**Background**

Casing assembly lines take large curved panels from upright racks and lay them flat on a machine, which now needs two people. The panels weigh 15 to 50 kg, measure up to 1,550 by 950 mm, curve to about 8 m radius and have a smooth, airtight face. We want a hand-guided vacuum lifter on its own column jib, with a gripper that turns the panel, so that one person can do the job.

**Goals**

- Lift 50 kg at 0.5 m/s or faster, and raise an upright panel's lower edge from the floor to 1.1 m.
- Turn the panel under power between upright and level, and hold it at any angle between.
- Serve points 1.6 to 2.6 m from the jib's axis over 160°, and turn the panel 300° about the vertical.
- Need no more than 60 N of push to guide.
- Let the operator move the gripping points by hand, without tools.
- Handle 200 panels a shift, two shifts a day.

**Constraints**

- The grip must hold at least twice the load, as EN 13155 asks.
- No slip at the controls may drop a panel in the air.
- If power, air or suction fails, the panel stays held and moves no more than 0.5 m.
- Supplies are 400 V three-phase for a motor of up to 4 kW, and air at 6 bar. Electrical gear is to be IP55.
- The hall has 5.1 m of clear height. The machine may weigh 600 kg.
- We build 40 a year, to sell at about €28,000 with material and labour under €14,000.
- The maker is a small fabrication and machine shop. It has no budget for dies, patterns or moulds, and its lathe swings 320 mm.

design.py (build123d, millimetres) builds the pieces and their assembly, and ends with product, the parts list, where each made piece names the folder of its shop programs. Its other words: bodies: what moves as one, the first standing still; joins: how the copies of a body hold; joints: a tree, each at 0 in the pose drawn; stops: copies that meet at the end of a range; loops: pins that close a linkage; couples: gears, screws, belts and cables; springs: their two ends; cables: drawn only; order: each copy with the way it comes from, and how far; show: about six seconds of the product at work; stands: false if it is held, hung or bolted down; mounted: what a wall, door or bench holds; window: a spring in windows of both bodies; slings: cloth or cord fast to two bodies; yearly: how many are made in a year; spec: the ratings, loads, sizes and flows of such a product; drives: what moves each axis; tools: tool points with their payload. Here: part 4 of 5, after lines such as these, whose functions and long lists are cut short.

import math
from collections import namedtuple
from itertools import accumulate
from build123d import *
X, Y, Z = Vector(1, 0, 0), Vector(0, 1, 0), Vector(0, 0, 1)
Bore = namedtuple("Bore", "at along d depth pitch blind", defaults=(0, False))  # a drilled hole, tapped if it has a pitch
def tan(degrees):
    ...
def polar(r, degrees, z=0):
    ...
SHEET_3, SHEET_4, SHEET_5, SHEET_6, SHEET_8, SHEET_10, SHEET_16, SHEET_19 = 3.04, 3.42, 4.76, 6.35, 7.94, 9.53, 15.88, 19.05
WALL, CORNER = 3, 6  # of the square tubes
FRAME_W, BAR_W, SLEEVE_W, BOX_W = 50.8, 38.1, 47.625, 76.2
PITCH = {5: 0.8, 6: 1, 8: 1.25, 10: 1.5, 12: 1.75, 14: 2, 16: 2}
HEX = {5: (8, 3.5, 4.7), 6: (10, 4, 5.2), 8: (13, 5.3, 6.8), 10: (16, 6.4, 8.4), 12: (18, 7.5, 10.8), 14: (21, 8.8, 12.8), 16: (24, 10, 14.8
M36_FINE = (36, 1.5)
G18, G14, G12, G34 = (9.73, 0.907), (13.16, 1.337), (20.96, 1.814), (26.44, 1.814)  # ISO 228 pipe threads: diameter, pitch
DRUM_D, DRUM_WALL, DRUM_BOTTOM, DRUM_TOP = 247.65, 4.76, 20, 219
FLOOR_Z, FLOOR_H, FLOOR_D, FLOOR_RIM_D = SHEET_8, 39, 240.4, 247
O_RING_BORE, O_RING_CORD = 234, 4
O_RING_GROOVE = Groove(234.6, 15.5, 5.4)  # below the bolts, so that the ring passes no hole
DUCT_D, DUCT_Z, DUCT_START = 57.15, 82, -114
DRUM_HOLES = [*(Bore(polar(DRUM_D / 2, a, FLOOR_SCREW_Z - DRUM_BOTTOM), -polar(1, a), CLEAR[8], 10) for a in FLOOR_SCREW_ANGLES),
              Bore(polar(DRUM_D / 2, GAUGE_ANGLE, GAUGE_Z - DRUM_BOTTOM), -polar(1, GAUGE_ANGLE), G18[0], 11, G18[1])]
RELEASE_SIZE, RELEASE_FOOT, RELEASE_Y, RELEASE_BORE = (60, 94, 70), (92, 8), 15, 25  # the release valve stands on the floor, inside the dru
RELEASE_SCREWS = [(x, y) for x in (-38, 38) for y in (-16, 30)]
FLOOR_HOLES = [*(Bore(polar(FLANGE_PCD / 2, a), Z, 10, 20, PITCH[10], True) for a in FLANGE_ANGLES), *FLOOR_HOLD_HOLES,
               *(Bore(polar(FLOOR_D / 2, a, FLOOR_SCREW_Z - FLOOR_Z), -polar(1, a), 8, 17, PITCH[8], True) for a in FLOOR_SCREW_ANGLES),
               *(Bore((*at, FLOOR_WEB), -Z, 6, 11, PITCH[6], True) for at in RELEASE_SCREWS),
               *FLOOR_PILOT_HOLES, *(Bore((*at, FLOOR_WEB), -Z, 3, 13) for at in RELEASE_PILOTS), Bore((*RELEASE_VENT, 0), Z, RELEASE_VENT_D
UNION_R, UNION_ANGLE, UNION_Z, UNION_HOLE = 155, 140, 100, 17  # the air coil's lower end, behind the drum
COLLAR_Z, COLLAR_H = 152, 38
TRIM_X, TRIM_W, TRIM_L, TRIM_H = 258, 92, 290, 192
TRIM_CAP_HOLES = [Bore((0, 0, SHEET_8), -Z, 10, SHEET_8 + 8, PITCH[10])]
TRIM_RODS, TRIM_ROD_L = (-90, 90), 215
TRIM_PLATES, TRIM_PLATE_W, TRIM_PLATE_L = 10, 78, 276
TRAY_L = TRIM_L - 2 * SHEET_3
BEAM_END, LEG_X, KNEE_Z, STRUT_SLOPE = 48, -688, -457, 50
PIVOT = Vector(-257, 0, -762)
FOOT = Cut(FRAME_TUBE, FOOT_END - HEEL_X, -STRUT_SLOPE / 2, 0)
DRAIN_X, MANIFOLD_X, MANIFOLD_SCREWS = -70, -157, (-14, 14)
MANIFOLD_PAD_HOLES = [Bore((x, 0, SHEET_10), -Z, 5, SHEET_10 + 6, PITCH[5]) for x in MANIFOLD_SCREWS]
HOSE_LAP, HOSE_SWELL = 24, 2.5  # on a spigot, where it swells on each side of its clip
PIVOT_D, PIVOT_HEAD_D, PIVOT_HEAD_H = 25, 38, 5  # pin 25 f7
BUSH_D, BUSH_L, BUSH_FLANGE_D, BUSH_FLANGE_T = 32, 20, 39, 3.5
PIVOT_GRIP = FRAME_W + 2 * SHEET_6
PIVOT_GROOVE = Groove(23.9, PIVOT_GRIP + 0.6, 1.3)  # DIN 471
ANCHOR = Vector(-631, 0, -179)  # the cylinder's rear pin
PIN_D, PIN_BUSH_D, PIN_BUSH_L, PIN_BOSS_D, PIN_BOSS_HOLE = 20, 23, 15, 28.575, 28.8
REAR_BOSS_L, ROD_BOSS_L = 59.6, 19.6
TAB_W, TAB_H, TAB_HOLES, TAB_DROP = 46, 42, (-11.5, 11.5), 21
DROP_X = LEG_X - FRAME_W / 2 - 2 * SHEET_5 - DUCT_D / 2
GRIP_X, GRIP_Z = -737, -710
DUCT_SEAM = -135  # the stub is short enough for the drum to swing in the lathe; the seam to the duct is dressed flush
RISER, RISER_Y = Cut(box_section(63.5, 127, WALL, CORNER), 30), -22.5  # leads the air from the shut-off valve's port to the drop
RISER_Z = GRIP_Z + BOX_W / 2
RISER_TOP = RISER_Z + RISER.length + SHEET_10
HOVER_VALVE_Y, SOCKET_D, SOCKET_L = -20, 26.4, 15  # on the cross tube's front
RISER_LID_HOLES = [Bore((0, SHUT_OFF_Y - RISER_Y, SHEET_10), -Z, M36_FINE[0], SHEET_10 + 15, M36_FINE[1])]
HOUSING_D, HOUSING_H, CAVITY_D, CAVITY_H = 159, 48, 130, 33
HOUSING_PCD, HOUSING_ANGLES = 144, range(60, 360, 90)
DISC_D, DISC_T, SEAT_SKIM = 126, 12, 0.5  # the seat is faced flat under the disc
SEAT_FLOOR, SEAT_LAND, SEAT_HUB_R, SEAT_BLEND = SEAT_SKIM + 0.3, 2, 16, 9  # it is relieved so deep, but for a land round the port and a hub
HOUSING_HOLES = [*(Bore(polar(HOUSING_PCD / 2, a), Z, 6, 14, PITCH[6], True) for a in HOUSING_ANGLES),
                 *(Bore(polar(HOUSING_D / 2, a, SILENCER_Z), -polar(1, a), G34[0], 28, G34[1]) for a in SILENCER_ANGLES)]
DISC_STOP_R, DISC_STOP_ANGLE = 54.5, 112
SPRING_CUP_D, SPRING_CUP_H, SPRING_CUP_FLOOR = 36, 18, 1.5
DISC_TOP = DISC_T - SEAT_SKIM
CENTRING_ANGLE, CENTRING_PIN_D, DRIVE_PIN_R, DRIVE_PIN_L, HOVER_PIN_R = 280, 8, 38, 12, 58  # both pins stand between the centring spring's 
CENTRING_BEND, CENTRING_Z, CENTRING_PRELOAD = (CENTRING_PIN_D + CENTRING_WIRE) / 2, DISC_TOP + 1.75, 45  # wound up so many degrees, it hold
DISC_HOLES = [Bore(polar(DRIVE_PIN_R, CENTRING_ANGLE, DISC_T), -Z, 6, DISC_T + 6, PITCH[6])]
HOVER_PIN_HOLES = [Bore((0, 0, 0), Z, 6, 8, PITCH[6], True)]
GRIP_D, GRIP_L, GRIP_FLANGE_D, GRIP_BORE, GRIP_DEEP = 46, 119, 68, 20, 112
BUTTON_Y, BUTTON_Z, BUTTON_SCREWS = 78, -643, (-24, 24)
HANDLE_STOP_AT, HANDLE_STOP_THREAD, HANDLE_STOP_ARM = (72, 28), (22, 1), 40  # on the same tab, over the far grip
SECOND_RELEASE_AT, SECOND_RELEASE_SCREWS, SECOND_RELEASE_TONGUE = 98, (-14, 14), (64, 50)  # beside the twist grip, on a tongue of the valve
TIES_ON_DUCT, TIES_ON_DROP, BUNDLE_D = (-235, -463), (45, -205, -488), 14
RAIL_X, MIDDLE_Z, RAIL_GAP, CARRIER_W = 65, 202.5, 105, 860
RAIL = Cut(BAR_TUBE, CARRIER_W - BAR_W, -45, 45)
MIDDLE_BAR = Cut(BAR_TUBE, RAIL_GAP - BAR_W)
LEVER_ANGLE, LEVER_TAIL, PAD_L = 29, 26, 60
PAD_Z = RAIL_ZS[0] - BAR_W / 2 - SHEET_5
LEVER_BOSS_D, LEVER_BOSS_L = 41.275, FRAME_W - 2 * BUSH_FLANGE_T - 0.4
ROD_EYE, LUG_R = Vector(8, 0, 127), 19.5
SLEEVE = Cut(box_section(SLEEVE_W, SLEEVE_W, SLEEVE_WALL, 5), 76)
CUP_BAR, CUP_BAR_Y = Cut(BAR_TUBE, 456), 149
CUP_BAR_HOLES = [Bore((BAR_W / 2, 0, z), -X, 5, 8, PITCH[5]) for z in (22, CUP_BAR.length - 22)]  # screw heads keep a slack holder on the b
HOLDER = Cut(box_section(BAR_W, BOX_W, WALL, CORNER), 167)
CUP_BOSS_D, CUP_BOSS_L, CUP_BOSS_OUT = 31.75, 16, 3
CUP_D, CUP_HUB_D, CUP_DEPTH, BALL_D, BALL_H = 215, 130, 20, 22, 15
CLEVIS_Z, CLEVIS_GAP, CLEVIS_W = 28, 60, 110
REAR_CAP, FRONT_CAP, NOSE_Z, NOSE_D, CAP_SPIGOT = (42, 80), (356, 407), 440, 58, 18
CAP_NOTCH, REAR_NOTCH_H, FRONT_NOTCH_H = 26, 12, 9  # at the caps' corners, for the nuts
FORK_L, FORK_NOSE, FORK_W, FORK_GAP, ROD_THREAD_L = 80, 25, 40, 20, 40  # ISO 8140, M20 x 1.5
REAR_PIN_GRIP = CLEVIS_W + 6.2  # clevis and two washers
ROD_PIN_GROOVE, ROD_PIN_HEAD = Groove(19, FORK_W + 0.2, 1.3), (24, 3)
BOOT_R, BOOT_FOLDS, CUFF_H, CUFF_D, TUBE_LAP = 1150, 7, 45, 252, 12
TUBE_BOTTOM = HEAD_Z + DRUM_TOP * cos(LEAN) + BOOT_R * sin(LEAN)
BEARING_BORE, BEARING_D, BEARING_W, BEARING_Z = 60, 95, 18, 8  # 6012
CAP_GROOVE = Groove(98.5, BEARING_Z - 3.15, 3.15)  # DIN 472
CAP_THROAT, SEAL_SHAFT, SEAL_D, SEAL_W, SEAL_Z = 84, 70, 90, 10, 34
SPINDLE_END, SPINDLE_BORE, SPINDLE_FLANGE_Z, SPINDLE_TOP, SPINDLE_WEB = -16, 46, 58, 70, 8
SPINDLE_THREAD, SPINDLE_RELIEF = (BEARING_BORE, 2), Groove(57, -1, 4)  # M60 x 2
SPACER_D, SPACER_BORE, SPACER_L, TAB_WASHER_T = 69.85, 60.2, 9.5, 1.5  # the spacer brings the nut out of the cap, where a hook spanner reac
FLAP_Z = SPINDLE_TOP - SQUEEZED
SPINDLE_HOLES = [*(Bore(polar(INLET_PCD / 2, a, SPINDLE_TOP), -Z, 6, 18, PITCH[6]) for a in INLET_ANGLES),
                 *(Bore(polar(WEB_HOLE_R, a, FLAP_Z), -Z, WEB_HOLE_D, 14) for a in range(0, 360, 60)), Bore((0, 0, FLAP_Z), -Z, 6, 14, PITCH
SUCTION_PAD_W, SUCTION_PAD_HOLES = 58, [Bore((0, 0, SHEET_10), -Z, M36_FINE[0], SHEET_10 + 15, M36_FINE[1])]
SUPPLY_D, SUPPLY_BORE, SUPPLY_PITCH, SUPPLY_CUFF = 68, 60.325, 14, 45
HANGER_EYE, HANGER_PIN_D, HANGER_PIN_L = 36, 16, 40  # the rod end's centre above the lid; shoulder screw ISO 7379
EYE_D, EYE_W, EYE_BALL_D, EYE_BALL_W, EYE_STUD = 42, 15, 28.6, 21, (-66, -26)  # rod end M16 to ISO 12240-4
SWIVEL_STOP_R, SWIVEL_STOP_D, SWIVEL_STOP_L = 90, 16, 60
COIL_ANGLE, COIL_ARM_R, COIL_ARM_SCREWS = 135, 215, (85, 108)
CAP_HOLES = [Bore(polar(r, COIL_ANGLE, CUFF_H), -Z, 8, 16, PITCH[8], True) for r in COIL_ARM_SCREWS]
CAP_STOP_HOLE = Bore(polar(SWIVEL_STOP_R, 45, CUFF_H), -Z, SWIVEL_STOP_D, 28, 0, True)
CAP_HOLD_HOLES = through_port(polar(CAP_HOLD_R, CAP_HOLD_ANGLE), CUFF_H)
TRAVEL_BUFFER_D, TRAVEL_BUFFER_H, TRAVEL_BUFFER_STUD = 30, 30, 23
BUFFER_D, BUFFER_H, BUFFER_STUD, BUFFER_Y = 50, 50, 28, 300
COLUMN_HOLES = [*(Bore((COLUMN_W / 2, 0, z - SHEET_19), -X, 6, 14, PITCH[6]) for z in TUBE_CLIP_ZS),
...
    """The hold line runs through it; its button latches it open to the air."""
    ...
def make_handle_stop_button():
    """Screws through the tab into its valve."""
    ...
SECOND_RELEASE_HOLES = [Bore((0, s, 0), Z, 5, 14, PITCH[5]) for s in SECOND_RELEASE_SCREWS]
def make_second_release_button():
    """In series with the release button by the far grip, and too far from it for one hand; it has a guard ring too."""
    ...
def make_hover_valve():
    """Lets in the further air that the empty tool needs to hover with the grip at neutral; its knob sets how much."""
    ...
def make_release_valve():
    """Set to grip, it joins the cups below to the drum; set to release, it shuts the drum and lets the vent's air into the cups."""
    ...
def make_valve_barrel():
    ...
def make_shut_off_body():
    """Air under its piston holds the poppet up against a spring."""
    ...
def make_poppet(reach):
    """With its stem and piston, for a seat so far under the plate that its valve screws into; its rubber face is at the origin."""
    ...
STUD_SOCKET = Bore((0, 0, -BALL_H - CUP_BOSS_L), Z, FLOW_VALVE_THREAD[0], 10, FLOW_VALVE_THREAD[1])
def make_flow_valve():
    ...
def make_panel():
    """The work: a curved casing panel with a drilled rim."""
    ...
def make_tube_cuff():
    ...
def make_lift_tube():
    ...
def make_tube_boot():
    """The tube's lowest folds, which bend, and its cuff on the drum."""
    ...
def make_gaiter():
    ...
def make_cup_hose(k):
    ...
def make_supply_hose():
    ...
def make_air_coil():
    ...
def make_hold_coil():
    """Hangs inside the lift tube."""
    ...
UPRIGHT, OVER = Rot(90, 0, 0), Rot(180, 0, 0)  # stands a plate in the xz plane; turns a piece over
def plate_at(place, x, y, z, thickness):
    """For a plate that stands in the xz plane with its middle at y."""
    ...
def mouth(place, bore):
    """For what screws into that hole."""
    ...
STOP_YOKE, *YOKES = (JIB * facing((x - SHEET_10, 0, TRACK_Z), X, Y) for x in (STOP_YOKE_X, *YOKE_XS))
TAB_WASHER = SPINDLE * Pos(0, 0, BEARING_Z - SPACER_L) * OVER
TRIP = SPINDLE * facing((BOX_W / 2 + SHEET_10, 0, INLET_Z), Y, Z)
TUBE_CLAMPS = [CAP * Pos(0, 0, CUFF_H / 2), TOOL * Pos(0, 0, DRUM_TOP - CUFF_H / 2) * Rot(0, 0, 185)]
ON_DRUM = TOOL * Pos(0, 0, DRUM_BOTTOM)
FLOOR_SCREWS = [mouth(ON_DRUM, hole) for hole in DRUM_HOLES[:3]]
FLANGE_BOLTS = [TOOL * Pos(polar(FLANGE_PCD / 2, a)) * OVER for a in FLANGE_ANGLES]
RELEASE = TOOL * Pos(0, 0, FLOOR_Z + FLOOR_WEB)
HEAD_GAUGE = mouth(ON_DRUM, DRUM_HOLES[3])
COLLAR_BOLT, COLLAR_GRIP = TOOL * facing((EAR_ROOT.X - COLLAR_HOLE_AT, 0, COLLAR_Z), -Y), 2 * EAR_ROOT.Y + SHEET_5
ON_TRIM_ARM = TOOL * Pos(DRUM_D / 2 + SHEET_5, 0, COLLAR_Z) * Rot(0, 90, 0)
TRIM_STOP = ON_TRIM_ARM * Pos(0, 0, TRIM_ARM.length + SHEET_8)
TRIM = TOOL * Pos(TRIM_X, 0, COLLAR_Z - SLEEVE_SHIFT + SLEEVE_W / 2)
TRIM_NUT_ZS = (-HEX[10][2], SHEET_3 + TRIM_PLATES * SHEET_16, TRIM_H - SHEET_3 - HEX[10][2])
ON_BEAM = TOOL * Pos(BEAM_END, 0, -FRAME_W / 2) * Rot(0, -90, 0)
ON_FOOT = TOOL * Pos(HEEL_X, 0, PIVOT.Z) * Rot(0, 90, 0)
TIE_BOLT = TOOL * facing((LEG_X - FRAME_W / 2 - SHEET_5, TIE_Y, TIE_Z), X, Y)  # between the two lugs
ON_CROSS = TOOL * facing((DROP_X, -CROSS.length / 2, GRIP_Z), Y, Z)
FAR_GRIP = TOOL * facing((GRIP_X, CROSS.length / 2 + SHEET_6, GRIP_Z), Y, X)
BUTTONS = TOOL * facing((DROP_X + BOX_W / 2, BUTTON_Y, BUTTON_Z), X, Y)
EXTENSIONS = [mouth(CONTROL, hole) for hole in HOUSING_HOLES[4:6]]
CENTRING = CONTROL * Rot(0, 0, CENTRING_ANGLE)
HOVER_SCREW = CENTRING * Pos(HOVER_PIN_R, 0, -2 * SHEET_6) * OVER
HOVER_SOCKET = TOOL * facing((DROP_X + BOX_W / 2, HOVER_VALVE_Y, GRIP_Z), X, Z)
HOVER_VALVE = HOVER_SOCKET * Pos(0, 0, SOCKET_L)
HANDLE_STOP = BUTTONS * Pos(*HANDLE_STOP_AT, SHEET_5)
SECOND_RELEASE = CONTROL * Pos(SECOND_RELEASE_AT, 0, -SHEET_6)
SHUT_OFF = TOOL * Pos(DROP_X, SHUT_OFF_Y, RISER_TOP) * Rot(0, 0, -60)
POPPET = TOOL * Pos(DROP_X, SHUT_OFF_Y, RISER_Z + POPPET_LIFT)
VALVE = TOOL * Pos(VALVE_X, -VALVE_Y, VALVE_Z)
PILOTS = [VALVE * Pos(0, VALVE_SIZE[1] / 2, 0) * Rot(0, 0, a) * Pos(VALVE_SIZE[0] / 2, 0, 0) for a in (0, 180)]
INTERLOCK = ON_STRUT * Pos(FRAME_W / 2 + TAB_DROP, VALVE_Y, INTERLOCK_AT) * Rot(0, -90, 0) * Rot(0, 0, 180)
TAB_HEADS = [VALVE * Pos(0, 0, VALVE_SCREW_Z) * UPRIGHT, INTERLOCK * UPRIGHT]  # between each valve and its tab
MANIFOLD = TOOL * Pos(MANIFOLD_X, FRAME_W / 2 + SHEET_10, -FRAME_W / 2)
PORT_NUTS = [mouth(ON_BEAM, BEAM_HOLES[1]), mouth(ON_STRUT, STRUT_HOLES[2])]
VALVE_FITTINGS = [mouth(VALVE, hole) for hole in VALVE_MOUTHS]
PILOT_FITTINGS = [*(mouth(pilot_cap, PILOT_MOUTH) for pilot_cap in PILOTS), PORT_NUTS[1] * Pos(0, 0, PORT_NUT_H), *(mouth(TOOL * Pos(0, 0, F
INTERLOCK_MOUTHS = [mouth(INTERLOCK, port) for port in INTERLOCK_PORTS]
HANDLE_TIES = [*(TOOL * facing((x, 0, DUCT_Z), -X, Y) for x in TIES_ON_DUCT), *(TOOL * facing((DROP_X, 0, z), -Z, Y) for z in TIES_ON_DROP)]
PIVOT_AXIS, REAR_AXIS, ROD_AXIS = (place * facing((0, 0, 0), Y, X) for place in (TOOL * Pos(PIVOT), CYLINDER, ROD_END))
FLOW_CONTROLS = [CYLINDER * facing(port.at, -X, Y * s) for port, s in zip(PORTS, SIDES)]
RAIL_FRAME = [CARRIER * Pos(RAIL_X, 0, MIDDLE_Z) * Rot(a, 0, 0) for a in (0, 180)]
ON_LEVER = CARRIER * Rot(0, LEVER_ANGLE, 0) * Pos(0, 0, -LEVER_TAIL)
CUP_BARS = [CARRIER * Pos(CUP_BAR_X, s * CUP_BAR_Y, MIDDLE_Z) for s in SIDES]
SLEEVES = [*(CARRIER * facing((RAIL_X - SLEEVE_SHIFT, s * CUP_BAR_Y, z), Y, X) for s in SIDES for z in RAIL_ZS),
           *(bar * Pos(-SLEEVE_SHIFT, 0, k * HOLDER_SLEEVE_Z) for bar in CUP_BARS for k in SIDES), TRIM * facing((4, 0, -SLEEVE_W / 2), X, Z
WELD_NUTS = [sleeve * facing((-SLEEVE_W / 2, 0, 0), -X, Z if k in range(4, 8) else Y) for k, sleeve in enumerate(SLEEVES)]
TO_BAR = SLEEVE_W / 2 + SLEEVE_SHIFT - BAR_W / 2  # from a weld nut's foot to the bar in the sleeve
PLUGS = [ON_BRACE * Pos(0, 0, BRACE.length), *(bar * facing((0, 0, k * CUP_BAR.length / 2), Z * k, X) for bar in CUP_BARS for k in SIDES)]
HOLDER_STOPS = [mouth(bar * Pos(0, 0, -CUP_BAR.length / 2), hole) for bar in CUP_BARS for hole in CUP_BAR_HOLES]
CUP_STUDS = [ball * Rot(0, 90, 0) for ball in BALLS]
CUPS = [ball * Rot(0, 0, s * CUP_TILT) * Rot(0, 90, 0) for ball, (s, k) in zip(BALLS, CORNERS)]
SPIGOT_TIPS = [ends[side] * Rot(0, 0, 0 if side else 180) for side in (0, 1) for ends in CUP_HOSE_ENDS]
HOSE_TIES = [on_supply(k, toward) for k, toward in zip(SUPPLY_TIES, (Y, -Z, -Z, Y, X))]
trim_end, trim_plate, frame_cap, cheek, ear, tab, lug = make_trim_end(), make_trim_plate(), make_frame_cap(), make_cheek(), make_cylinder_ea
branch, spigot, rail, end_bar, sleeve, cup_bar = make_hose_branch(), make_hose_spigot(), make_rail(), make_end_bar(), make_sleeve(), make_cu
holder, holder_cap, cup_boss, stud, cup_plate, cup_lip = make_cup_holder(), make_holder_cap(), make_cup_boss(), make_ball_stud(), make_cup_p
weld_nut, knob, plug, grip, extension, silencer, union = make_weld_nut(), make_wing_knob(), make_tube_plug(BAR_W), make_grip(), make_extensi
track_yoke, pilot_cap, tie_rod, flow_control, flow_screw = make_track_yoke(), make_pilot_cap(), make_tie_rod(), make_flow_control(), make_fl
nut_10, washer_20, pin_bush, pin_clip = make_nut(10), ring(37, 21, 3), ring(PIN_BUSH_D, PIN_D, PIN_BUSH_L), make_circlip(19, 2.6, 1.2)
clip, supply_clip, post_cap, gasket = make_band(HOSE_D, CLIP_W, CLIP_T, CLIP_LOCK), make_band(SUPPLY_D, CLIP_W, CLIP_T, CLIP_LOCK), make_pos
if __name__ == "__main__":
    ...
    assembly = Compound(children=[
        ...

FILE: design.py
        SPINDLE * Pos(0, 0, FLAP_Z) * make_flap(),  # Flap-1
        SPINDLE * Pos(0, 0, FLAP_Z) * ring(*WASHER_6),  # Flap spacer-1
        SPINDLE * Pos(0, 0, FLAP_Z + WASHER_6[2]) * ring(18, *WASHER_6[1:]),  # Flap washer-1
        SPINDLE * Pos(0, 0, FLAP_Z + 2 * WASHER_6[2]) * make_button_screw(6, 10),  # Flap screw-1
        SPINDLE * Pos(0, 0, BEARING_Z) * make_inner_ring(),  # Swivel bearing inner ring-1
        SPINDLE * Pos(0, 0, BEARING_Z - SPACER_L) * make_bearing_spacer(),  # Bearing spacer-1
        TAB_WASHER * make_tab_washer(),  # Tab washer-1
        TAB_WASHER * Pos(0, 0, TAB_WASHER_T) * make_spindle_nut(),  # Spindle nut-1
        CAP * Pos(0, 0, BEARING_Z) * make_outer_ring(),  # Swivel bearing outer ring-1
        CAP * make_top_cap(),  # Top cap-1
        CAP * Pos(0, 0, BEARING_Z - 3) * make_circlip(CAP_GROOVE.d, 7, 3, -1),  # Bearing circlip-1
        CAP * Pos(0, 0, SEAL_Z + SEAL_W) * OVER * make_shaft_seal(),  # Swivel seal-1
        CAP * Pos(CAP_STOP_HOLE.at) * Pos(0, 0, -CAP_STOP_HOLE.depth) * make_dowel(SWIVEL_STOP_D, SWIVEL_STOP_L),  # Swivel stop-1
        CAP * Pos(0, 0, CUFF_H) * Rot(0, 0, COIL_ANGLE) * make_coil_arm(),  # Coil arm-1
        *[CAP * Pos(hole.at) * Pos(0, 0, SHEET_5) * make_hex_bolt(8, 16) for hole in CAP_HOLES],  # Coil arm bolt
        *[place * union for place in COIL_ENDS],  # Air union
        *[place * Pos(0, 0, -SHEET_5) * OVER * nut(16, 22, 6) for place in COIL_ENDS],  # Air union nut
        make_air_coil(),  # Air coil-1
        CAP_HOLD_PORTS[1] * make_elbow(),  # Hold elbow-1
        *[place * make_push_in(*HOLD_FITTING) for place in (CAP_HOLD_PORTS[0], *FLOOR_HOLD_PORTS)],  # Hold fitting
        make_hold_coil(),  # Hold coil-1
        make_supply_hose(),  # Supply hose-1
        *[place * make_tie(SUPPLY_D - 2, 12) for place in HOSE_TIES],  # Hose tie
        CAP * Pos(0, 0, -TUBE_LAP) * make_tube_cuff(),  # Tube cuff-1
        Pos(0, 0, TUBE_BOTTOM) * make_lift_tube(),  # Lift tube-1
        TOOL * Pos(0, 0, DRUM_TOP) * make_tube_boot(),  # Tube boot-1
        *[place * make_band(CUFF_D, CUFF_H - 2, BAND_T, (12, 30, 20)) for place in TUBE_CLAMPS],  # Tube clamp
        # head and trim weight
        ON_DRUM * make_head_drum(),  # Head drum-1
        TOOL * Pos(0, 0, FLOOR_Z) * make_head_floor(),  # Head floor-1
        TOOL * Pos(0, 0, FLOOR_Z + O_RING_GROOVE.z + O_RING_GROOVE.width / 2) * make_o_ring(),  # Head O-ring-1
        RELEASE * make_release_valve(),  # Release valve-1
        *[RELEASE * Pos(*at, RELEASE_FOOT[1]) * make_cap_screw(6, 16) for at in RELEASE_SCREWS],  # Release valve screw
        *[place * ring(16, 8.4, 1.6) for place in FLOOR_SCREWS],  # Floor washer
        *[place * Pos(0, 0, 1.6) * make_hex_bolt(8, 20) for place in FLOOR_SCREWS],  # Floor bolt
        HEAD_GAUGE * make_gauge(28, 13, G18[0], 2),  # Head gauge-1
        HEAD_GAUGE * Pos(0, 0, 13) * make_dial(28),  # Head gauge dial-1
        *[place * ring(20, 10.5, 2) for place in FLANGE_BOLTS],  # Flange washer
        *[place * Pos(0, 0, 2) * make_cap_screw(10, 25) for place in FLANGE_BOLTS],  # Flange bolt
        TOOL * Rot(0, 0, UNION_ANGLE) * Pos(UNION_R, 0, UNION_Z) * make_union_tab(),  # Union tab-1
        TOOL * Pos(0, 0, COLLAR_Z - COLLAR_H / 2) * make_collar(),  # Collar-1
        COLLAR_BOLT * Pos(0, 0, COLLAR_GRIP / 2) * make_hex_bolt(10, 30),  # Collar bolt-1
        COLLAR_BOLT * Pos(0, 0, -COLLAR_GRIP / 2) * OVER * make_lock_nut(10),  # Collar nut-1
        ON_TRIM_ARM * make_trim_arm(),  # Trim arm-1
        TRIM_STOP * Pos(0, 0, -SHEET_8) * make_trim_arm_cap(),  # Trim arm cap-1
        TRIM_STOP * make_trim_stop(),  # Trim stop-1
        TRIM_STOP * Pos(0, 0, SHEET_5) * make_hex_bolt(10, 20),  # Trim stop bolt-1
        TRIM * make_trim_tray(),  # Trim tray-1
        *[plate_at(TRIM, 0, s * (TRAY_L + SHEET_3) / 2, TRIM_H / 2, SHEET_3) * trim_end for s in SIDES],  # Trim end
        *[TRIM * Pos(0, 0, SHEET_3 + k * SHEET_16) * trim_plate for k in range(TRIM_PLATES)],  # Trim plate
        TRIM * Pos(0, 0, TRIM_H) * OVER * make_trim_lid(),  # Trim lid-1
        *[TRIM * Pos(0, y, TRIM_H + 11) * make_rod(10, TRIM_ROD_L) for y in TRIM_RODS],  # Trim rod
        *[TRIM * Pos(0, y, z) * nut_10 for z in TRIM_NUT_ZS for y in TRIM_RODS],  # Trim nut
        *[TRIM * Pos(0, y, TRIM_H) * make_dome_nut() for y in TRIM_RODS],  # Trim dome nut
        WELD_NUTS[8] * Pos(0, 0, 25 - TO_BAR) * make_hex_bolt(8, 25),  # Trim screw-1
        WELD_NUTS[8] * Pos(0, 0, WELD_NUT_H) * nut(8, HEX[8][0], 4),  # Trim jam nut-1
        # C-frame
        TOOL * make_frame_flange(),  # Frame flange-1
        ON_BEAM * make_beam(),  # Beam-1
        TOOL * Pos(LEG_X, 0, -FRAME_W / 2) * Rot(0, 180, 0) * make_leg(),  # Leg-1
        ON_STRUT * make_strut(),  # Strut-1
        ON_FOOT * make_foot(),  # Foot-1
        *[place * frame_cap for place in (ON_BEAM * OVER, ON_FOOT * Pos(0, 0, FOOT.length))],  # Frame cap
        *[plate_at(TOOL * Pos(PIVOT), 0, s * (FRAME_W + SHEET_6) / 2, 0, SHEET_6) * cheek for s in SIDES],  # Cheek
        *[plate_at(TOOL * Pos(ANCHOR), 0, s * (FRAME_W + SHEET_4) / 2, 0, SHEET_4) * ear for s in SIDES],  # Cylinder ear
        REAR_AXIS * Pos(0, 0, -REAR_BOSS_L / 2) * make_rear_boss(),  # Rear boss-1
        *[place * Pos(0, TAB_DROP, 0) * tab for place in TAB_HEADS],  # Valve tab
        *[TIE_BOLT * Pos(0, 0, z) * lug for z in (0, -SHEET_5)],  # Tie lug
        TIE_BOLT * Pos(0, 0, -SHEET_5) * OVER * make_hex_bolt(8, 20),  # Tie bolt-1
        TIE_BOLT * Pos(0, 0, SHEET_5) * make_lock_nut(8),  # Tie nut-1
        *[place * branch for place in BRANCHES],  # Hose branch
        *[place * spigot for place in (*STRUT_SPIGOTS, *HOLDER_SPIGOTS)],  # Hose spigot
        *[place * nut(5, 10, PORT_NUT_H) for place in PORT_NUTS],  # Port nut
        PORT_NUTS[0] * Pos(0, 0, PORT_NUT_H) * make_hex_bolt(5, 10),  # Drain screw-1
        *[block * facing((0, -SHEET_10, 0), Y, X) * make_manifold_pad() for block in (MANIFOLD, TRIP)],  # Manifold pad
        PIVOT_AXIS * Pos(0, 0, -PIVOT_GRIP / 2) * make_pivot_pin(),  # Pivot pin-1
        PIVOT_AXIS * Pos(0, 0, PIVOT_GROOVE.z - PIVOT_GRIP / 2) * make_circlip(PIVOT_GROOVE.d, 3, 1.2),  # Pivot circlip-1
        # handle and control valve
        TOOL * Pos(DUCT_START, 0, DUCT_Z) * Rot(0, -90, 0) * make_duct_stub(),  # Duct stub-1

        TOOL * Pos(DUCT_SEAM, 0, DUCT_Z) * Rot(0, -90, 0) * make_duct(),  # Duct-1
        TOOL * Pos(DROP_X, 0, DUCT_Z) * Rot(0, 180, 0) * make_drop(),  # Drop-1
        ON_CROSS * make_cross_tube(),  # Cross tube-1
        FAR_GRIP * Pos(DROP_X - GRIP_X, 0, -SHEET_6) * make_cross_cap(),  # Cross cap-1
        FAR_GRIP * make_grip_bar(),  # Grip bar-1
        *[place * grip for place in (CONTROL * Pos(0, 0, HOUSING_H + 1), FAR_GRIP * Pos(0, 0, 6))],  # Grip
        TOOL * Pos(DROP_X, RISER_Y, RISER_Z) * make_riser(),  # Riser-1
        TOOL * Pos(DROP_X, RISER_Y, RISER_TOP - SHEET_10) * make_riser_lid(),  # Riser lid-1
        SHUT_OFF * make_shut_off_body(),  # Shut-off valve-1
        SHUT_OFF * Pos(0, 0, BARREL_VALVE_ENDS) * make_valve_barrel(),  # Shut-off valve barrel-1
        POPPET * make_poppet(RISER.length),  # Shut-off poppet-1
        HOVER_SOCKET * ring(SOCKET_D, G12[0], SOCKET_L),  # Hover socket-1
        HOVER_VALVE * make_hover_valve(),  # Hover valve-1
        CONTROL * Pos(0, 0, -2 * SHEET_6) * make_valve_flange(),  # Valve flange-1
        CONTROL * Pos(0, 0, -SHEET_6) * make_valve_seat(),  # Valve seat-1
        CONTROL * Pos(polar(DISC_STOP_R, DISC_STOP_ANGLE, -SEAT_FLOOR)) * make_cap_screw(6, 8),  # Disc stop-1
        CONTROL * Pos(0, 0, -SEAT_SKIM) * make_valve_disc(),  # Valve disc-1
        CONTROL * Pos(0, 0, DISC_TOP) * make_spring_cup(),  # Spring cup-1
        CONTROL * Pos(0, 0, DISC_TOP + SPRING_CUP_FLOOR) * make_valve_spring(),  # Valve spring-1
        CENTRING * Pos(0, 0, CENTRING_Z) * make_centring_spring(),  # Centring spring-1
        CENTRING * Pos(DRIVE_PIN_R, 0, DISC_TOP + DRIVE_PIN_L) * make_shoulder_screw(CENTRING_PIN_D, DRIVE_PIN_L, 6, 11, 13, 5.5),  # Drive pin-1
        CENTRING * Pos(HOVER_PIN_R, 0, -SEAT_FLOOR) * make_hover_pin(),  # Hover pin-1
        HOVER_SCREW * ring(*WASHER_6),  # Hover washer-1
        HOVER_SCREW * Pos(0, 0, WASHER_6[2]) * make_cap_screw(6, 20),  # Hover screw-1
        CONTROL * make_valve_stem(),  # Valve stem-1
        CONTROL * make_valve_housing(),  # Valve housing-1
        CONTROL * Pos(0, 0, CAVITY_H) * OVER * make_flanged_bush(GRIP_BORE, PIN_BUSH_D, 16.5, 30, 1.5),  # Stem bush-1
        *[CONTROL * Pos(polar(HOUSING_PCD / 2, a, -2 * SHEET_6)) * OVER * make_cap_screw(6, 25) for a in HOUSING_ANGLES],  # Housing screw
        *[place * extension for place in EXTENSIONS],  # Extension
        *[place * Pos(0, 0, EXTENSION_L) * silencer for place in EXTENSIONS],  # Silencer
        BUTTONS * make_button_tab(),  # Button tab-1
        BUTTONS * Pos(0, 0, SHEET_5) * make_button_valve(),  # Button valve-1
        HANDLE_STOP * make_handle_stop_valve(),  # Handle stop valve-1
        HANDLE_STOP * Pos(0, 0, -SHEET_5) * OVER * make_handle_stop_button(),  # Handle stop button-1
        SECOND_RELEASE * make_second_release_button(),  # Second release button-1
        *[place * make_tie(DUCT_D, BUNDLE_D) for place in HANDLE_TIES],  # Handle tie
        # air valves
        VALVE * make_tilt_valve(),  # Tilt valve-1
        *[place * pilot_cap for place in PILOTS],  # Tilt valve pilot
        mouth(VALVE, VALVE_BREATHER) * make_valve_breather(),  # Valve breather-1
        INTERLOCK * make_interlock(),  # Interlock valve-1
        mouth(INTERLOCK, INTERLOCK_SCREW_HOLE) * make_hex_bolt(6, 8),  # Interlock screw-1
        *[place * make_push_in(5, 4, 10, 17, 4) for place in INTERLOCK_MOUTHS[3:]],  # Interlock fitting
        *[place * make_button_screw(5, 16) for place in (*(head * Pos(x, 0, SHEET_5) for head in TAB_HEADS for x in TAB_HOLES), *(BUTTONS * Pos(s, 0, 0) * OVER for s in BUTTON_SCREWS), *(SECOND_RELEASE * Pos(0, s, -SHEET_6) * OVER for s in SECOND_RELEASE_SCREWS))],  # Valve screw
        MANIFOLD * make_manifold(),  # Manifold-1
        *[block * facing((x, MANIFOLD_SIZE[1], 0), Y) * make_cap_screw(5, 30) for block in (MANIFOLD, TRIP) for x in MANIFOLD_SCREWS],  # Manifold screw
        *[place * make_push_in(G14[0], 7, 16, 21, 8) for place in VALVE_FITTINGS],  # Air fitting
        *[place * make_push_in(5, 4, 10, 17, 4) for place in PILOT_FITTINGS],  # Pilot fitting
        # tilt cylinder
        CYLINDER * make_clevis(),  # Cylinder clevis-1
        CYLINDER * make_rear_cap(),  # Cylinder rear cap-1
        CYLINDER * Pos(0, 0, REAR_CAP[1]) * make_barrel(),  # Cylinder barrel-1
        CYLINDER * make_front_cap(),  # Cylinder front cap-1
        *[CYLINDER * Pos(x, y) * tie_rod for x, y in TIE_RODS],  # Cylinder tie rod
        *[CYLINDER * Pos(x, y, z) * nut_10 for z in CYLINDER_NUT_ZS for x, y in TIE_RODS],  # Cylinder nut
        ROD_END * make_piston_rod(),  # Piston rod-1
        CYLINDER * Pos(0, 0, NOSE_Z) * make_gaiter(),  # Gaiter-1
        ROD_END * Pos(0, 0, SHOULDER_Z - RING_L) * make_gaiter_ring(),  # Gaiter ring-1
        ROD_END * Pos(0, 0, SHOULDER_Z) * nut(20, 30, LOCKNUT_H),  # Rod lock nut-1
        ROD_END * make_fork(),  # Rod fork-1
        *[place * flow_control for place in FLOW_CONTROLS],  # Flow control
        *[place * Pos(0, 0, FLOW_H) * flow_screw for place in FLOW_CONTROLS],  # Flow control screw
        *[place * pin_bush for place in (REAR_AXIS * Pos(0, 0, -REAR_BOSS_L / 2), REAR_AXIS * Pos(0, 0, REAR_BOSS_L / 2) * OVER, ROD_AXIS * Pos(0, 0, -PIN_BUSH_L / 2))],  # Pin bush
        REAR_AXIS * Pos(0, 0, -REAR_PIN_GRIP / 2) * make_rear_pin(),  # Rear pin-1
        *[REAR_AXIS * turn * Pos(0, 0, CLEVIS_W / 2) * washer_20 for turn in (OVER, Rot())],  # Pin washer
        ROD_AXIS * Pos(0, 0, -FORK_W / 2) * make_rod_pin(),  # Rod pin-1
        *[place * pin_clip for place in (*(REAR_AXIS * turn * Pos(0, 0, REAR_PIN_GRIP / 2) for turn in (OVER, Rot())), ROD_AXIS * Pos(0, 0, ROD_PIN_GROOVE.z - FORK_W / 2))],  # Pin circlip
        # cup carrier
        *[place * facing((0, -RAIL.length / 2, RAIL_GAP / 2), Y, Z) * rail for place in RAIL_FRAME],  # Rail
        *[place * facing((0, RAIL.length / 2, RAIL_GAP / 2), -Z, Y) * end_bar for place in RAIL_FRAME],  # End bar
        RAIL_FRAME[0] * Pos(0, 0, -MIDDLE_BAR.length / 2) * make_middle_bar(),  # Middle bar-1
        ON_LEVER * make_lever(),  # Lever-1
        ON_LEVER * OVER * make_lever_cap(),  # Lever cap-1
        CARRIER * Pos(PAD_Z * tan(LEVER_ANGLE), 0, PAD_Z) * make_lever_pad(),  # Lever pad-1
        PIVOT_AXIS * Pos(0, 0, -LEVER_BOSS_L / 2) * make_lever_boss(),  # Lever boss-1
        *[PIVOT_AXIS * turn * Pos(0, 0, LEVER_BOSS_L / 2) * make_flanged_bush(PIVOT_D, BUSH_D, BUSH_L, BUSH_FLANGE_D, BUSH_FLANGE_T) for turn in (OVER, Rot())],  # Pivot bush
        plate_at(CARRIER * Pos(ROD_EYE), 0, 0, 0, SHEET_6) * make_rod_lug(),  # Rod lug-1
        ROD_AXIS * Pos(0, 0, -ROD_BOSS_L / 2) * make_rod_boss(),  # Rod boss-1
        *[place * Pos(0, 0, -SLEEVE.length / 2) * sleeve for place in SLEEVES],  # Sleeve
        *[place * weld_nut for place in WELD_NUTS],  # Weld nut
        *[place * Pos(0, 0, KNOB_STUD - TO_BAR) * knob for place in WELD_NUTS[:8]],  # Wing screw
        *[place * Pos(0, 0, -CUP_BAR.length / 2) * cup_bar for place in CUP_BARS],  # Cup bar
        *[place * make_cap_screw(5, 8) for place in HOLDER_STOPS],  # Holder stop
        *[place * plug for place in PLUGS],  # Tube plug
        *[place * holder for place in HOLDERS],  # Cup holder
        *[place * Pos(0, 0, z) * holder_cap for place in HOLDERS for z in (-SHEET_3, HOLDER.length)],  # Holder cap
        *[place * Pos(0, 0, -BALL_H - CUP_BOSS_L) * cup_boss for place in CUP_STUDS],  # Cup boss
        *[place * stud for place in CUP_STUDS],  # Cup stud
        *[mouth(place, STUD_SOCKET) * make_flow_valve() for place in CUP_STUDS],  # Flow valve
        *[place * cup_plate for place in CUPS],  # Cup plate
        *[place * cup_lip for place in CUPS],  # Cup lip
        make_cup_hose(0),  # Near lower hose-1
        make_cup_hose(1),  # Near upper hose-1
        make_cup_hose(2),  # Far lower hose-1
        make_cup_hose(3),  # Far upper hose-1
        *[place * Pos(0, 0, -HOSE_LAP / 2) * clip for place in SPIGOT_TIPS],  # Hose clip
        CARRIER * make_panel(),  # Panel-1
    ])


# ================================================================ the product
YELLOW, BLUE = "#f2d00c paint", "#16307a paint"
STEEL, ALUMINIUM = "mild steel S235", "aluminium 6061-T6"
ZINC, BLACK, RUBBERY = "zinc steel", "black plastic", "black rubber"


def each(name, *numbers):
    """Copies 1 to n, or first to last."""
    first, last = numbers if len(numbers) == 2 else (1, *numbers)
    return [f"{name}-{k}" for k in range(first, last + 1)]


def ones(*names):
    return [f"{name}-1" for name in names]


def xyz(vector):
    return [round(v, 4) for v in Vector(vector)]


def made(material, finish, *names):
    return {name: {"folder": name.lower().replace(" ", "_"), "material": material, "finish": finish} for name in names}


def bought(name, material, finish, grams, threads=(), **words):
    return {"bought": name, "material": material, "finish": finish, "grams": grams, **({"threads": list(threads)} if threads else {}), **words}


def thread(size, z0, z1, male=True):
    return {"male": male, "d": size[0], "pitch": size[1], "from": [0, 0, z0], "to": [0, 0, z1]}


def tapped(bores, wall=math.inf):
    return [{"male": False, "d": b.d, "pitch": b.pitch, "from": xyz(b.at), "to": xyz(Vector(b.at) + Vector(b.along) * min(b.depth, wall))} for b in bores if b.pitch]


M5, M6, M8, M10, M16, M20_FINE = (5, PITCH[5]), (6, PITCH[6]), (8, PITCH[8]), (10, PITCH[10]), (16, PITCH[16]), (20, 1.5)
UCF = "sealed ball bearing unit in a square cast flange, shaft 40, four bolts M14"
TRACK_TROLLEY = "load trolley for enclosed track, four ball-bearing wheels 60 and two guide rollers, 250 kg"
ROD_END_UNIT = "rod end bearing M16 male, bore 16, maintenance-free, 26 kN static"
SWIVEL_BEARING = "ball bearing 6012-2RS, 60 x 95 x 18"
LIFT_TUBE = "vacuum lift tube 250 x 1500 stroke, wire-reinforced bellows cylinder actuator, 1960 N at -0.4 bar"
AIR_CYLINDER = "tie-rod air cylinder 100 x 200, cushioned, with ISO 15552 ports, clevis and fork, and a gaiter, 4712 N at 6 bar"
FLOW_CONTROL = "pilot-operated check valve with two-way throttle and manual bleed, G1/2, 8 mm tube, 10 bar"
TILT_VALVE = "5/3 air valve G1/4, sprung to its exhausting centre, air-piloted, 10 bar"
RELIEF_VALVE = "adjustable vacuum relief valve G3/4, set to -0.4 bar"
SHUT_OFF_VALVE = "screw-in seat valve M36 x 1.5, nitrile-faced poppet, with quick exhaust, closed by its spring under 2 bar of pilot air and open over 3.5 bar, for vacuum"
SUCTION_VALVE = f"long-stemmed {SHUT_OFF_VALVE}"
INTERLOCK_VALVE = "air logic block of adjustable vacuum relays and timers, 4 mm tube: passes after 1 s between -0.185 and -0.23 bar, and signals after 1.5 s short of -0.23 bar"
CUP = "vacuum suction cup 215 mm, flat, nitrile on aluminium, hollow ball stud M16, 1450 N at -0.4 bar"
CUP_HOSE = "polyurethane spiral vacuum hose, bore 38"
BREAKER_UNIT = "boxed motor circuit breaker 400 V, 6.3 to 10 A, rotary on/off switch, undervoltage release 230 V, auxiliary contact, start timer 3 s, control fuse 2 A, IP65"
STOP_UNIT = "emergency stop station, latching mushroom 40, two break contacts 230 V 3 A, IP65"
CUP_HOSES = ("Near lower hose", "Near upper hose", "Far lower hose", "Far upper hose")

PIECES = {
    **made(STEEL, BLUE, "Base plate", "Column", "Column cap", "Gusset", "Bearing bracket", "Stop arm"),
    **made(STEEL, YELLOW, "Post", "Post cap", "Slew stub", "Track channel", "Track strip", "Track yoke", "Stop yoke", "Brace", "Long stay", "Middle stay", "Long diagonal", "Short diagonal", "Tie plate",
           "Inlet box", "Inlet flange", "Inlet lid", "Inlet spigot", "Suction pad", "Coil arm", "Head drum", "Union tab", "Collar", "Trim arm", "Trim arm cap", "Trim stop", "Trim tray", "Trim lid", "Trim end", "Trim plate",
           "Frame flange", "Beam", "Leg", "Strut", "Foot", "Frame cap", "Cheek", "Cylinder ear", "Rear boss", "Valve tab", "Manifold pad", "Tie lug", "Hose branch", "Hose spigot",
           "Duct stub", "Duct", "Drop", "Cross tube", "Cross cap", "Grip bar", "Riser", "Riser lid", "Button tab", "Valve flange", "Valve seat",
           "Rail", "End bar", "Middle bar", "Lever", "Lever pad", "Lever cap", "Lever boss", "Rod lug", "Rod boss", "Sleeve", "Cup bar", "Cup holder", "Holder cap", "Cup boss"),
    **made(ALUMINIUM, "aluminium", "Top cap", "Head floor"),
    **made(ALUMINIUM, YELLOW, "Valve housing"),
    **made("steel C45", ZINC, "Swivel spindle", "Bearing spacer", "Valve stem", "Hover pin"),
    **made("alloy steel 42CrMo4", ZINC, "Pivot pin", "Rear pin", "Rod pin"),
    **made("rubber NBR", RUBBERY, "Gasket", "Flap"),
    **made("acetal (POM)", "white plastic", "Valve disc", "Spring cup"),
    **made("stainless steel 304", "stainless steel", "Valve spring"),
    **made("stainless spring steel 301", "stainless steel", "Centring spring"),
    **{name: {"bought": size} for name, size in {
        "Anchor washer": "ISO7089 M20", "Anchor nut": "ISO4032 M20", "Bearing bolt": "ISO4017 M14x55", "Bearing nut": "ISO7040 M14", "Blower bolt": "ISO4017 M12x20", "Filter bolt": "ISO4017 M6x12",
        "Buffer nut": "ISO7040 M10", "Earth washer": "ISO7089 M6", "Earth bolt": "ISO4017 M6x12", "Flap spacer": "ISO7089 M6", "Trim jam nut": "ISO4035 M8",
        "Bracket screw": "ISO4762 M6x12", "End stop bolt": "ISO4017 M12x110", "End stop nut": "ISO7040 M12", "Hanger washer": "ISO7089 M12", "Hanger nut": "ISO7040 M12",
        "Eye jam nut": "ISO4035 M16", "Eye nut": "ISO7040 M16", "Travel buffer nut": "ISO7040 M8", "Release valve screw": "ISO4762 M6x16", "Trim stop bolt": "ISO4017 M10x20", "Holder stop": "ISO4762 M5x8",
        "Spindle screw": "ISO4762 M6x16", "Flap screw": "ISO7380 M6x10", "Coil arm bolt": "ISO4017 M8x16", "Head O-ring": f"ORING {O_RING_BORE}x{O_RING_CORD}",
        "Floor washer": "ISO7089 M8", "Floor bolt": "ISO4017 M8x20", "Flange washer": "ISO7089 M10", "Collar bolt": "ISO4017 M10x30", "Collar nut": "ISO7040 M10", "Grub screw": "ISO4026 M8x6",
        "Trim rod": f"ROD M10x{TRIM_ROD_L}", "Trim nut": "ISO4032 M10", "Trim dome nut": "DIN1587 M10", "Trim screw": "ISO4017 M8x25", "Tie bolt": "ISO4017 M8x20", "Tie nut": "ISO7040 M8",
        "Drain screw": "ISO4017 M5x10", "Disc stop": "ISO4762 M6x8", "Housing screw": "ISO4762 M6x25", "Hover screw": "ISO4762 M6x20", "Hover washer": "ISO7089 M6", "Manifold screw": "ISO4762 M5x30", "Pin washer": "ISO7089 M20"}.items()},
    "Flange bolt": {"bought": "ISO4762 M10x25", "finish": ZINC},
    "Valve screw": {"bought": "ISO7380 M5x16", "finish": ZINC},
    "Anchor": bought("floor anchor stud M20", "steel", ZINC, 120, [thread((20, 2.5), 0, -30)]),
    "Slew buffer": bought("rubber stop buffer 50 x 50 with stud M10, 160 N/mm", "rubber", RUBBERY, 160, [thread(M10, 0, -BUFFER_STUD)]),
    "Travel buffer": bought("rubber stop buffer 30 x 30 with stud M8, 100 N/mm", "rubber", RUBBERY, 40, [thread(M8, 0, -TRAVEL_BUFFER_STUD)]),
    "Arm plug": bought("ribbed plug for square tube 51 x 51 x 3", "HDPE", BLACK, 14),
    "Slew bearing housing": bought(UCF, "cast iron", "#2f5d3a paint", 1620),
    "Slew bearing insert": bought(UCF, "bearing steel", "steel", 330, tapped(GRUB_HOLES, 6)),
    "Blower": bought("side-channel blower 400 V 4 kW, 300 m3/h free and 120 m3/h at -0.4 bar, with silencers, IP55", "aluminium", "#9aa0a6 paint", 42000, tapped([Bore((BLOWER_INLET.X, BLOWER_TEE_Y, BLOWER_INLET.Z + 50), -Z, G34[0], 16, G34[1])])),
    "Filter": bought("vacuum filter with paper cartridge, 60 mm ports, on its bracket", "steel", "black paint", 6000, tapped(FILTER_PORTS, 10)),
    "Filter gauge": bought("vacuum gauge 63 with rear stem G1/4, -1 to 0 bar", "steel", "black paint", 110, [thread(G14, 0, -8)]),
    "Filter gauge dial": bought("vacuum gauge 63 with rear stem G1/4, -1 to 0 bar", "acrylic", "white plastic", 10),
    "Head gauge": bought("miniature vacuum gauge 28, -1 to 0 bar, G1/8", "brass", "blackened steel", 25, [thread(G18, 0, -8)]),
    "Head gauge dial": bought("miniature vacuum gauge 28, -1 to 0 bar, G1/8", "acrylic", "grey plastic", 2),
    "Pipe clip": bought("hinged pipe clip 68 with stud M6", "steel", ZINC, 150, [thread(M6, 0, -8)]),
    "Tube clip": bought("tube clip 8 with stud M6", "steel", ZINC, 15, [thread(M6, 0, -8)]),
    "Earth terminal": bought("crimp ring terminal M6, yellow, 4-6 mm2", "copper, tinned", "tin", 2),
    "Breaker": bought(BREAKER_UNIT, "PC", "light grey plastic", 650),
    "Breaker handle": bought(BREAKER_UNIT, "PA6", "#c0281e plastic", 25),
    "Stop station": bought(STOP_UNIT, "PC", "#f2d00c plastic", 150),
    "Stop button": bought(STOP_UNIT, "PA6", "#c0281e plastic", 30),
    "Dump valve": bought("3/2 solenoid air valve 230 V 5 W, normally closed, with silencer, 8 mm tube, 10 bar, IP65", "aluminium", "black paint", 380, tapped([PRESSURE_SWITCH_HOLE])),
    "Pressure switch": bought("air pressure switch G1/4, closed over 4.5 bar, 230 V 2 A, IP65", "brass", "nickel", 90, [thread(G14, 0, -9)]),
    "Vacuum switch": bought("vacuum switch G1/4, closed beyond -0.22 bar, two contacts 230 V 2 A, IP65", "brass", "nickel", 90, [thread(G14, 0, -9)]),
    "Air regulator": bought("lockable shut-off valve and filter-regulator with gauge, 8 mm tube, 0.5 to 10 bar", "aluminium", "dark grey paint", 600),
    "End stop": bought("rubber track end stop 40 x 79 on a steel sleeve, bore 12.5", "rubber", RUBBERY, 130),
    "Load trolley": bought(TRACK_TROLLEY, "steel", ZINC, 2600),
    "Trolley wheel": bought(TRACK_TROLLEY, "PA6", "white plastic", 130),
    "Guide roller": bought(TRACK_TROLLEY, "steel", "steel", 20),
    "Hanger bolt": bought("shoulder screw ISO 7379 16 x 40, M12, 12.9", "steel", "blackened steel", 110, [thread((12, PITCH[12]), -HANGER_PIN_L, -HANGER_PIN_L - 18)]),
    "Hanger eye": bought(ROD_END_UNIT, "steel", ZINC, 170, [thread(M16, *EYE_STUD)]),
    "Hanger ball": bought(ROD_END_UNIT, "bearing steel", "steel", 50),
    "Hose trolley": bought("hose trolley for enclosed track, with strap for hose 68", "PA6", BLACK, 350),
    "Swivel bearing inner ring": bought(SWIVEL_BEARING, "bearing steel", "steel", 170),
    "Swivel bearing outer ring": bought(SWIVEL_BEARING, "bearing steel", "steel", 250),
    "Swivel stop": bought("grooved pin ISO 8740 16 x 60", "steel", ZINC, 94),
    "Flap washer": bought("large or penny washer ISO7093 M6, 18 x 1.6, zinc steel", "steel", ZINC, 2.8),
    "Tab washer": bought("tab washer MB12 for a bearing lock nut, 60 x 86 x 1.5", "steel", "blackened steel", 25),
    "Spindle nut": bought("bearing lock nut KM12, M60 x 2", "steel", "blackened steel", 170, [thread(SPINDLE_THREAD, 0, 11, False)]),
    "Bearing circlip": bought("bore circlip DIN 472 95 x 3, groove 98.5 x 3.15", "spring steel", "blackened steel", 40),
    "Swivel seal": bought("rotary shaft seal 70 x 90 x 10, type A, nbr", "rubber", RUBBERY, 55),
    "Air union": bought("push-in bulkhead union M16 x 1, 10 mm to 8 mm tube, 10 bar", "brass", "nickel", 45, [thread((16, 1), 0, -22)]),
    "Air union nut": bought("panel nut M16 x 1, 22 across flats", "brass", "nickel", 10, [thread((16, 1), 0, 6, False)]),
    "Air coil": bought("polyurethane air coil 10 x 6.5, 6 m, 10 bar", "TPU", "#b3121b plastic", 330, flexible=True),
    "Hold coil": bought("polyurethane air coil 6 x 4, 4 m, 10 bar", "TPU", "white plastic", 75, flexible=True),
    "Hold elbow": bought("push-in elbow G1/8, 6 mm tube, swivelling, 10 bar", "brass", "nickel", 13, [thread(G18, 0, -6)]),
    "Hold fitting": bought("push-in pneumatic fitting G1/8, 6 mm tube, straight, 10 bar", "brass", "nickel", 14, [thread(G18, 0, -6)]),
    "Trip valve": bought("pressure-sensing 3/2 air valve, passes over 5 bar by a 0.6 nozzle and vents under 4.5 bar, 8 and 6 mm tube, 10 bar", "aluminium", "black paint", 140),
    "Suction valve": bought(SUCTION_VALVE, "aluminium", BLACK, 190, [thread(M36_FINE, 0, -SHEET_10)]),
    "Suction valve barrel": bought(SUCTION_VALVE, "aluminium", "aluminium", 60),
    "Suction poppet": bought(SUCTION_VALVE, "stainless steel", "stainless steel", 140),
    "Supply hose": bought("PVC spiral vacuum hose, bore 60", "soft PVC rubber", "#6f8fbf plastic", 6500, flexible=True),
    "Supply cuff": bought("soft rubber end cuff for spiral hose 60", "rubber", "#6f8fbf rubber", 45),
    "Supply hose clip": bought("worm-drive hose clip 60 to 80", "stainless steel", "stainless steel", 30, flexible=True),
    "Hose clip": bought("worm-drive hose clip 32 to 50", "stainless steel", "stainless steel", 22, flexible=True),
    "Hose tie": bought("cable tie 8 x 370, black nylon", "PA6", BLACK, 5, flexible=True),
    "Handle tie": bought("cable tie 8 x 300, black nylon", "PA6", BLACK, 4, flexible=True),
    "Tube cuff": bought(LIFT_TUBE, "rubber", RUBBERY, 130),
    "Lift tube": bought(LIFT_TUBE, "rubber-coated fabric", "#232326 rubber", 4500, flexible=True),
    "Tube boot": bought(LIFT_TUBE, "rubber", "#232326 rubber", 600),
    "Tube clamp": bought("wide band clamp 250 with sealing tape", "steel", "#9a9db0 paint", 280, flexible=True),
    "Pivot circlip": bought("external retaining ring 25 x 1.2", "spring steel", "blackened steel", 1.8),
    "Pin circlip": bought("external retaining ring 20 x 1.2", "spring steel", "blackened steel", 1.3),
    "Pivot bush": bought("flanged sintered bush 25 x 32 x 20, flange 39 x 3.5", "sintered bronze", "bronze", 50),
    "Pin bush": bought("wrapped composite bush 20 x 23 x 15", "steel with bronze and PTFE lining", "steel", 11),
    "Stem bush": bought("flanged plain bush 20 x 23 x 16.5, flange 30, plastic", "acetal (POM)", "grey plastic", 3),
    "Shut-off valve": bought(SHUT_OFF_VALVE, "aluminium", BLACK, 190, [thread(M36_FINE, 0, -SHEET_10)]),
    "Shut-off valve barrel": bought(SHUT_OFF_VALVE, "aluminium", "aluminium", 60),
    "Shut-off poppet": bought(SHUT_OFF_VALVE, "stainless steel", "stainless steel", 120),
    "Hover socket": bought("weld-on half socket G1/2, EN 10241", "steel", YELLOW, 25, [thread(G12, 0, SOCKET_L, False)]),
    "Hover valve": bought("air-piloted 2/2 valve G1/2 for vacuum, normally closed, with silencer and a throttle to 90 mm2 effective", "aluminium", "black paint", 130, [thread(G12, 0, -12)]),
    "Drive pin": bought("shoulder screw ISO 7379 8 x 12, M6, 12.9", "steel", "blackened steel", 11.9, [thread(M6, -DRIVE_PIN_L, -DRIVE_PIN_L - 11)]),
    "Handle stop button": bought("emergency stop head for air valves, 22 mm, latching mushroom 40, twist release", "PA6", "#c0281e plastic", 35, [thread(HANDLE_STOP_THREAD, 0, -SHEET_5 - 9)]),
    "Handle stop valve": bought("air valve block for a 22 mm head, normally closed, vents its line when pressed, 6 and 4 mm tube, 10 bar", "PBT-GF30", BLACK, 75, tapped([HANDLE_STOP_SOCKET])),
    "Second release button": bought("3/2 push-button air valve in a guard ring, normally closed, 4 mm tube, 10 bar", "aluminium", "black paint", 110, tapped(SECOND_RELEASE_HOLES)),
    "Release valve": bought("3/2 vacuum valve, bore 25, air-piloted both ways, stays as set without air, on a flat base with its seals", "aluminium", "aluminium", 950),
    "Grip": bought("rubber hand grip with flange, bore 20", "rubber", "#2b2d38 rubber", 170),
    "Relief valve": bought(RELIEF_VALVE, "aluminium", BLACK, 200, [thread(G34, 0, -14)]),
    "Relief valve barrel": bought(RELIEF_VALVE, "aluminium", "aluminium", 60),
    "Extension": bought("pipe extension G3/4 male to female, 21 long", "brass", YELLOW, 110, [thread(G34, 0, -13), thread(G34, EXTENSION_L, 6, False)]),
    "Silencer": bought("sintered bronze silencer G3/4, 150 mm2 effective", "sintered bronze", "#b79a6a paint", 110, [thread(G34, 0, -12)]),
    "Button valve": bought("four 3/2 push-button air valves in one box, 4 mm tube, 10 bar", "aluminium", "black paint", 400, tapped(Bore((s, 0, 0), Z, 5, 14, PITCH[5]) for s in BUTTON_SCREWS)),
    "Tilt valve": bought(TILT_VALVE, "aluminium", "#c9d0e0 paint", 320, tapped([*VALVE_MOUTHS, VALVE_BREATHER, *tab_holes(VALVE_SCREW_Z)])),
    "Valve breather": bought("sintered silencer M5", "brass", "brass", 4, [thread(M5, 0, -4)]),
    "Tilt valve pilot": bought(TILT_VALVE, "PA6", "#232a8a plastic", 45, tapped([PILOT_MOUTH])),
    "Interlock valve": bought(INTERLOCK_VALVE, "aluminium", "black paint", 190, tapped([*tab_holes(0), *INTERLOCK_PORTS, INTERLOCK_SCREW_HOLE])),
    "Interlock screw": bought(INTERLOCK_VALVE, "steel", ZINC, 4, [thread(M6, 0, -8)]),
    "Interlock fitting": bought("push-in pneumatic fitting M5, 4 mm tube, straight, nickel-plated, 10 bar", "brass", "nickel", 5, [thread(M5, 0, -4)]),
    "Manifold": bought("push-in air terminal block, two separate ways, 8 and 6 mm tube, 10 bar", "PBT-GF30", BLACK, 70),
    "Air fitting": bought("push-in pneumatic fitting G1/4, 8 mm tube, straight, 10 bar", "brass", "nickel", 22, [thread(G14, 0, -7)]),
    "Pilot fitting": bought("push-in pneumatic fitting M5, 4 mm tube, straight, 10 bar", "brass", "blackened steel", 5, [thread(M5, 0, -4)]),
    "Cylinder clevis": bought(AIR_CYLINDER, "aluminium", "#3c3a44 paint", 700),
    "Cylinder rear cap": bought(AIR_CYLINDER, "aluminium", "aluminium", 1100, tapped(PORTS[:1])),
    "Cylinder front cap": bought(AIR_CYLINDER, "aluminium", "aluminium", 1400, tapped(PORTS[1:])),
    "Cylinder barrel": bought(AIR_CYLINDER, "aluminium", "#bcc3cf paint", 720),

    "Cylinder tie rod": bought(AIR_CYLINDER, "steel", "blackened steel", 250, [thread(M10, CLEVIS_Z - 13, REAR_CAP[0] + REAR_NOTCH_H + 5), thread(M10, CYLINDER_NUT_ZS[2] - 5, FRONT_CAP[1] + 13)]),
    "Cylinder nut": bought(AIR_CYLINDER, "steel", ZINC, 11, [thread(M10, 0, HEX[10][2], False)]),
    "Piston rod": bought(AIR_CYLINDER, "steel", "chrome", 2000, [thread(M20_FINE, SHOULDER_Z, SHOULDER_Z + ROD_THREAD_L)]),
    "Gaiter": bought(AIR_CYLINDER, "rubber", RUBBERY, 40, flexible=True),
    "Gaiter ring": bought(AIR_CYLINDER, "brass", "brass", 290),
    "Rod lock nut": bought(AIR_CYLINDER, "steel", "blackened steel", 35, [thread(M20_FINE, 0, LOCKNUT_H, False)]),
    "Rod fork": bought(AIR_CYLINDER, "steel", "blackened steel", 660, [thread(M20_FINE, -FORK_L, -FORK_L / 2, False)]),
    "Flow control": bought(FLOW_CONTROL, "aluminium", "black paint", 130, [thread(G12, 0, -12), thread(M8, FLOW_H, FLOW_H - 12, False)]),
    "Flow control screw": bought(FLOW_CONTROL, "brass", "brass", 25, [thread(M8, 0, -10)]),
    "Weld nut": bought("hexagon weld nut DIN 929 M8", "steel", YELLOW, 6, [thread(M8, 0, WELD_NUT_H, False)]),
    "Port nut": bought("hexagon weld nut DIN 929 M5", "steel", YELLOW, 2, [thread(M5, 0, PORT_NUT_H, False)]),
    "Wing screw": bought("wing screw M8 x 16, black polyamide on steel", "steel", BLACK, 22, [thread(M8, 0, -KNOB_STUD)]),
    "Tube plug": bought("ribbed plug for square tube 38 x 38 x 3", "HDPE", BLACK, 8),
    "Cup stud": bought(CUP, "steel", ZINC, 60, [thread(M16, -BALL_H, -BALL_H - CUP_BOSS_L), *tapped([STUD_SOCKET])]),
    "Flow valve": bought("self-closing vacuum flow valve M10 x 1 for suction cups, bypass 1.2", "aluminium", "aluminium", 4, [thread(FLOW_VALVE_THREAD, 0, -8)]),
    "Cup plate": bought(CUP, "aluminium", "#26262b paint", 380),
    "Cup lip": bought(CUP, "rubber NBR", "#26262b rubber", 190),
    **{name: bought(CUP_HOSE, "TPU", "#b89b78 plastic", 260, flexible=True) for name in CUP_HOSES},
    "Panel": bought("curved casing panel, the work", "aluminium", "#b9bba6 paint", 25000, prop=True),
}
for name, planned in {"Base plate": tapped(BASE_HOLES, SHEET_19), "Column": tapped(COLUMN_HOLES, SHEET_6), "Head drum": tapped(DRUM_HOLES, DRUM_WALL), "Head floor": tapped(FLOOR_HOLES),
                      "Swivel spindle": [*tapped(SPINDLE_HOLES[:4], SPINDLE_TOP - SPINDLE_FLANGE_Z), *tapped(SPINDLE_HOLES[4:], SPINDLE_WEB), thread(SPINDLE_THREAD, SPINDLE_END, SPINDLE_RELIEF.z)], "Top cap": tapped([*CAP_HOLES, *CAP_HOLD_HOLES]),
                      "Suction pad": tapped(SUCTION_PAD_HOLES, SHEET_10), "Valve disc": tapped(DISC_HOLES, DISC_T), "Hover pin": tapped(HOVER_PIN_HOLES),
                      "Manifold pad": tapped(MANIFOLD_PAD_HOLES, SHEET_10), "Valve seat": tapped(VALVE_SEAT_HOLES, SHEET_6 - SEAT_FLOOR),
                      "Valve housing": tapped(HOUSING_HOLES, 14), "Riser lid": tapped(RISER_LID_HOLES, SHEET_10), "Cup boss": [thread(M16, 0, CUP_BOSS_L, False)],
                      "Trim arm cap": tapped(TRIM_CAP_HOLES, SHEET_8), "Cup bar": tapped(CUP_BAR_HOLES, WALL)}.items():
    PIECES[name]["threads"] = planned

WHEEL_NAMES = [f"wheel {k}" for k in range(1, 5)]
BODIES = {
    "column": [],
    "jib": [*ones("Post", "Track strip", "Brace", "Long stay", "Middle stay", "Long diagonal", "Short diagonal", "Tube plug", "Stop yoke"), *each("Track yoke", len(YOKES)), *each("Tie plate", 2),
            *(copy for name in ("Post cap", "Slew stub", "Slew bearing insert", "Track channel", "End stop", "End stop bolt", "End stop nut", "Travel buffer", "Travel buffer nut") for copy in each(name, 2)), *each("Grub screw", 4)],
    "trolley": [*ones("Load trolley", "Hanger bolt", "Hanger washer", "Hanger nut", "Hanger ball", "Hanger eye", "Eye jam nut", "Eye nut", "Inlet lid", "Inlet box", "Inlet flange", "Inlet spigot", "Gasket",
                      "Swivel spindle", "Flap", "Flap spacer", "Flap washer", "Flap screw", "Swivel bearing inner ring", "Bearing spacer", "Tab washer", "Spindle nut", "Supply hose",
                      "Suction pad", "Suction valve", "Suction valve barrel", "Trip valve"), "Manifold pad-2", *each("Manifold screw", 3, 4),
                *each("Supply hose clip", 2), *each("Guide roller", 2), *each("Hose trolley", 2), *each("Spindle screw", 4), *each("Hose tie", 5)],
    "suction poppet": ["Suction poppet-1"],
    **{name: [copy] for name, copy in zip(WHEEL_NAMES, each("Trolley wheel", 4))},
    "swivel": [*ones("Top cap", "Swivel bearing outer ring", "Bearing circlip", "Swivel seal", "Swivel stop", "Coil arm", "Tube cuff", "Tube clamp", "Hold elbow", "Hold fitting"), *each("Coil arm bolt", 2), "Air union-2", "Air union nut-2"],
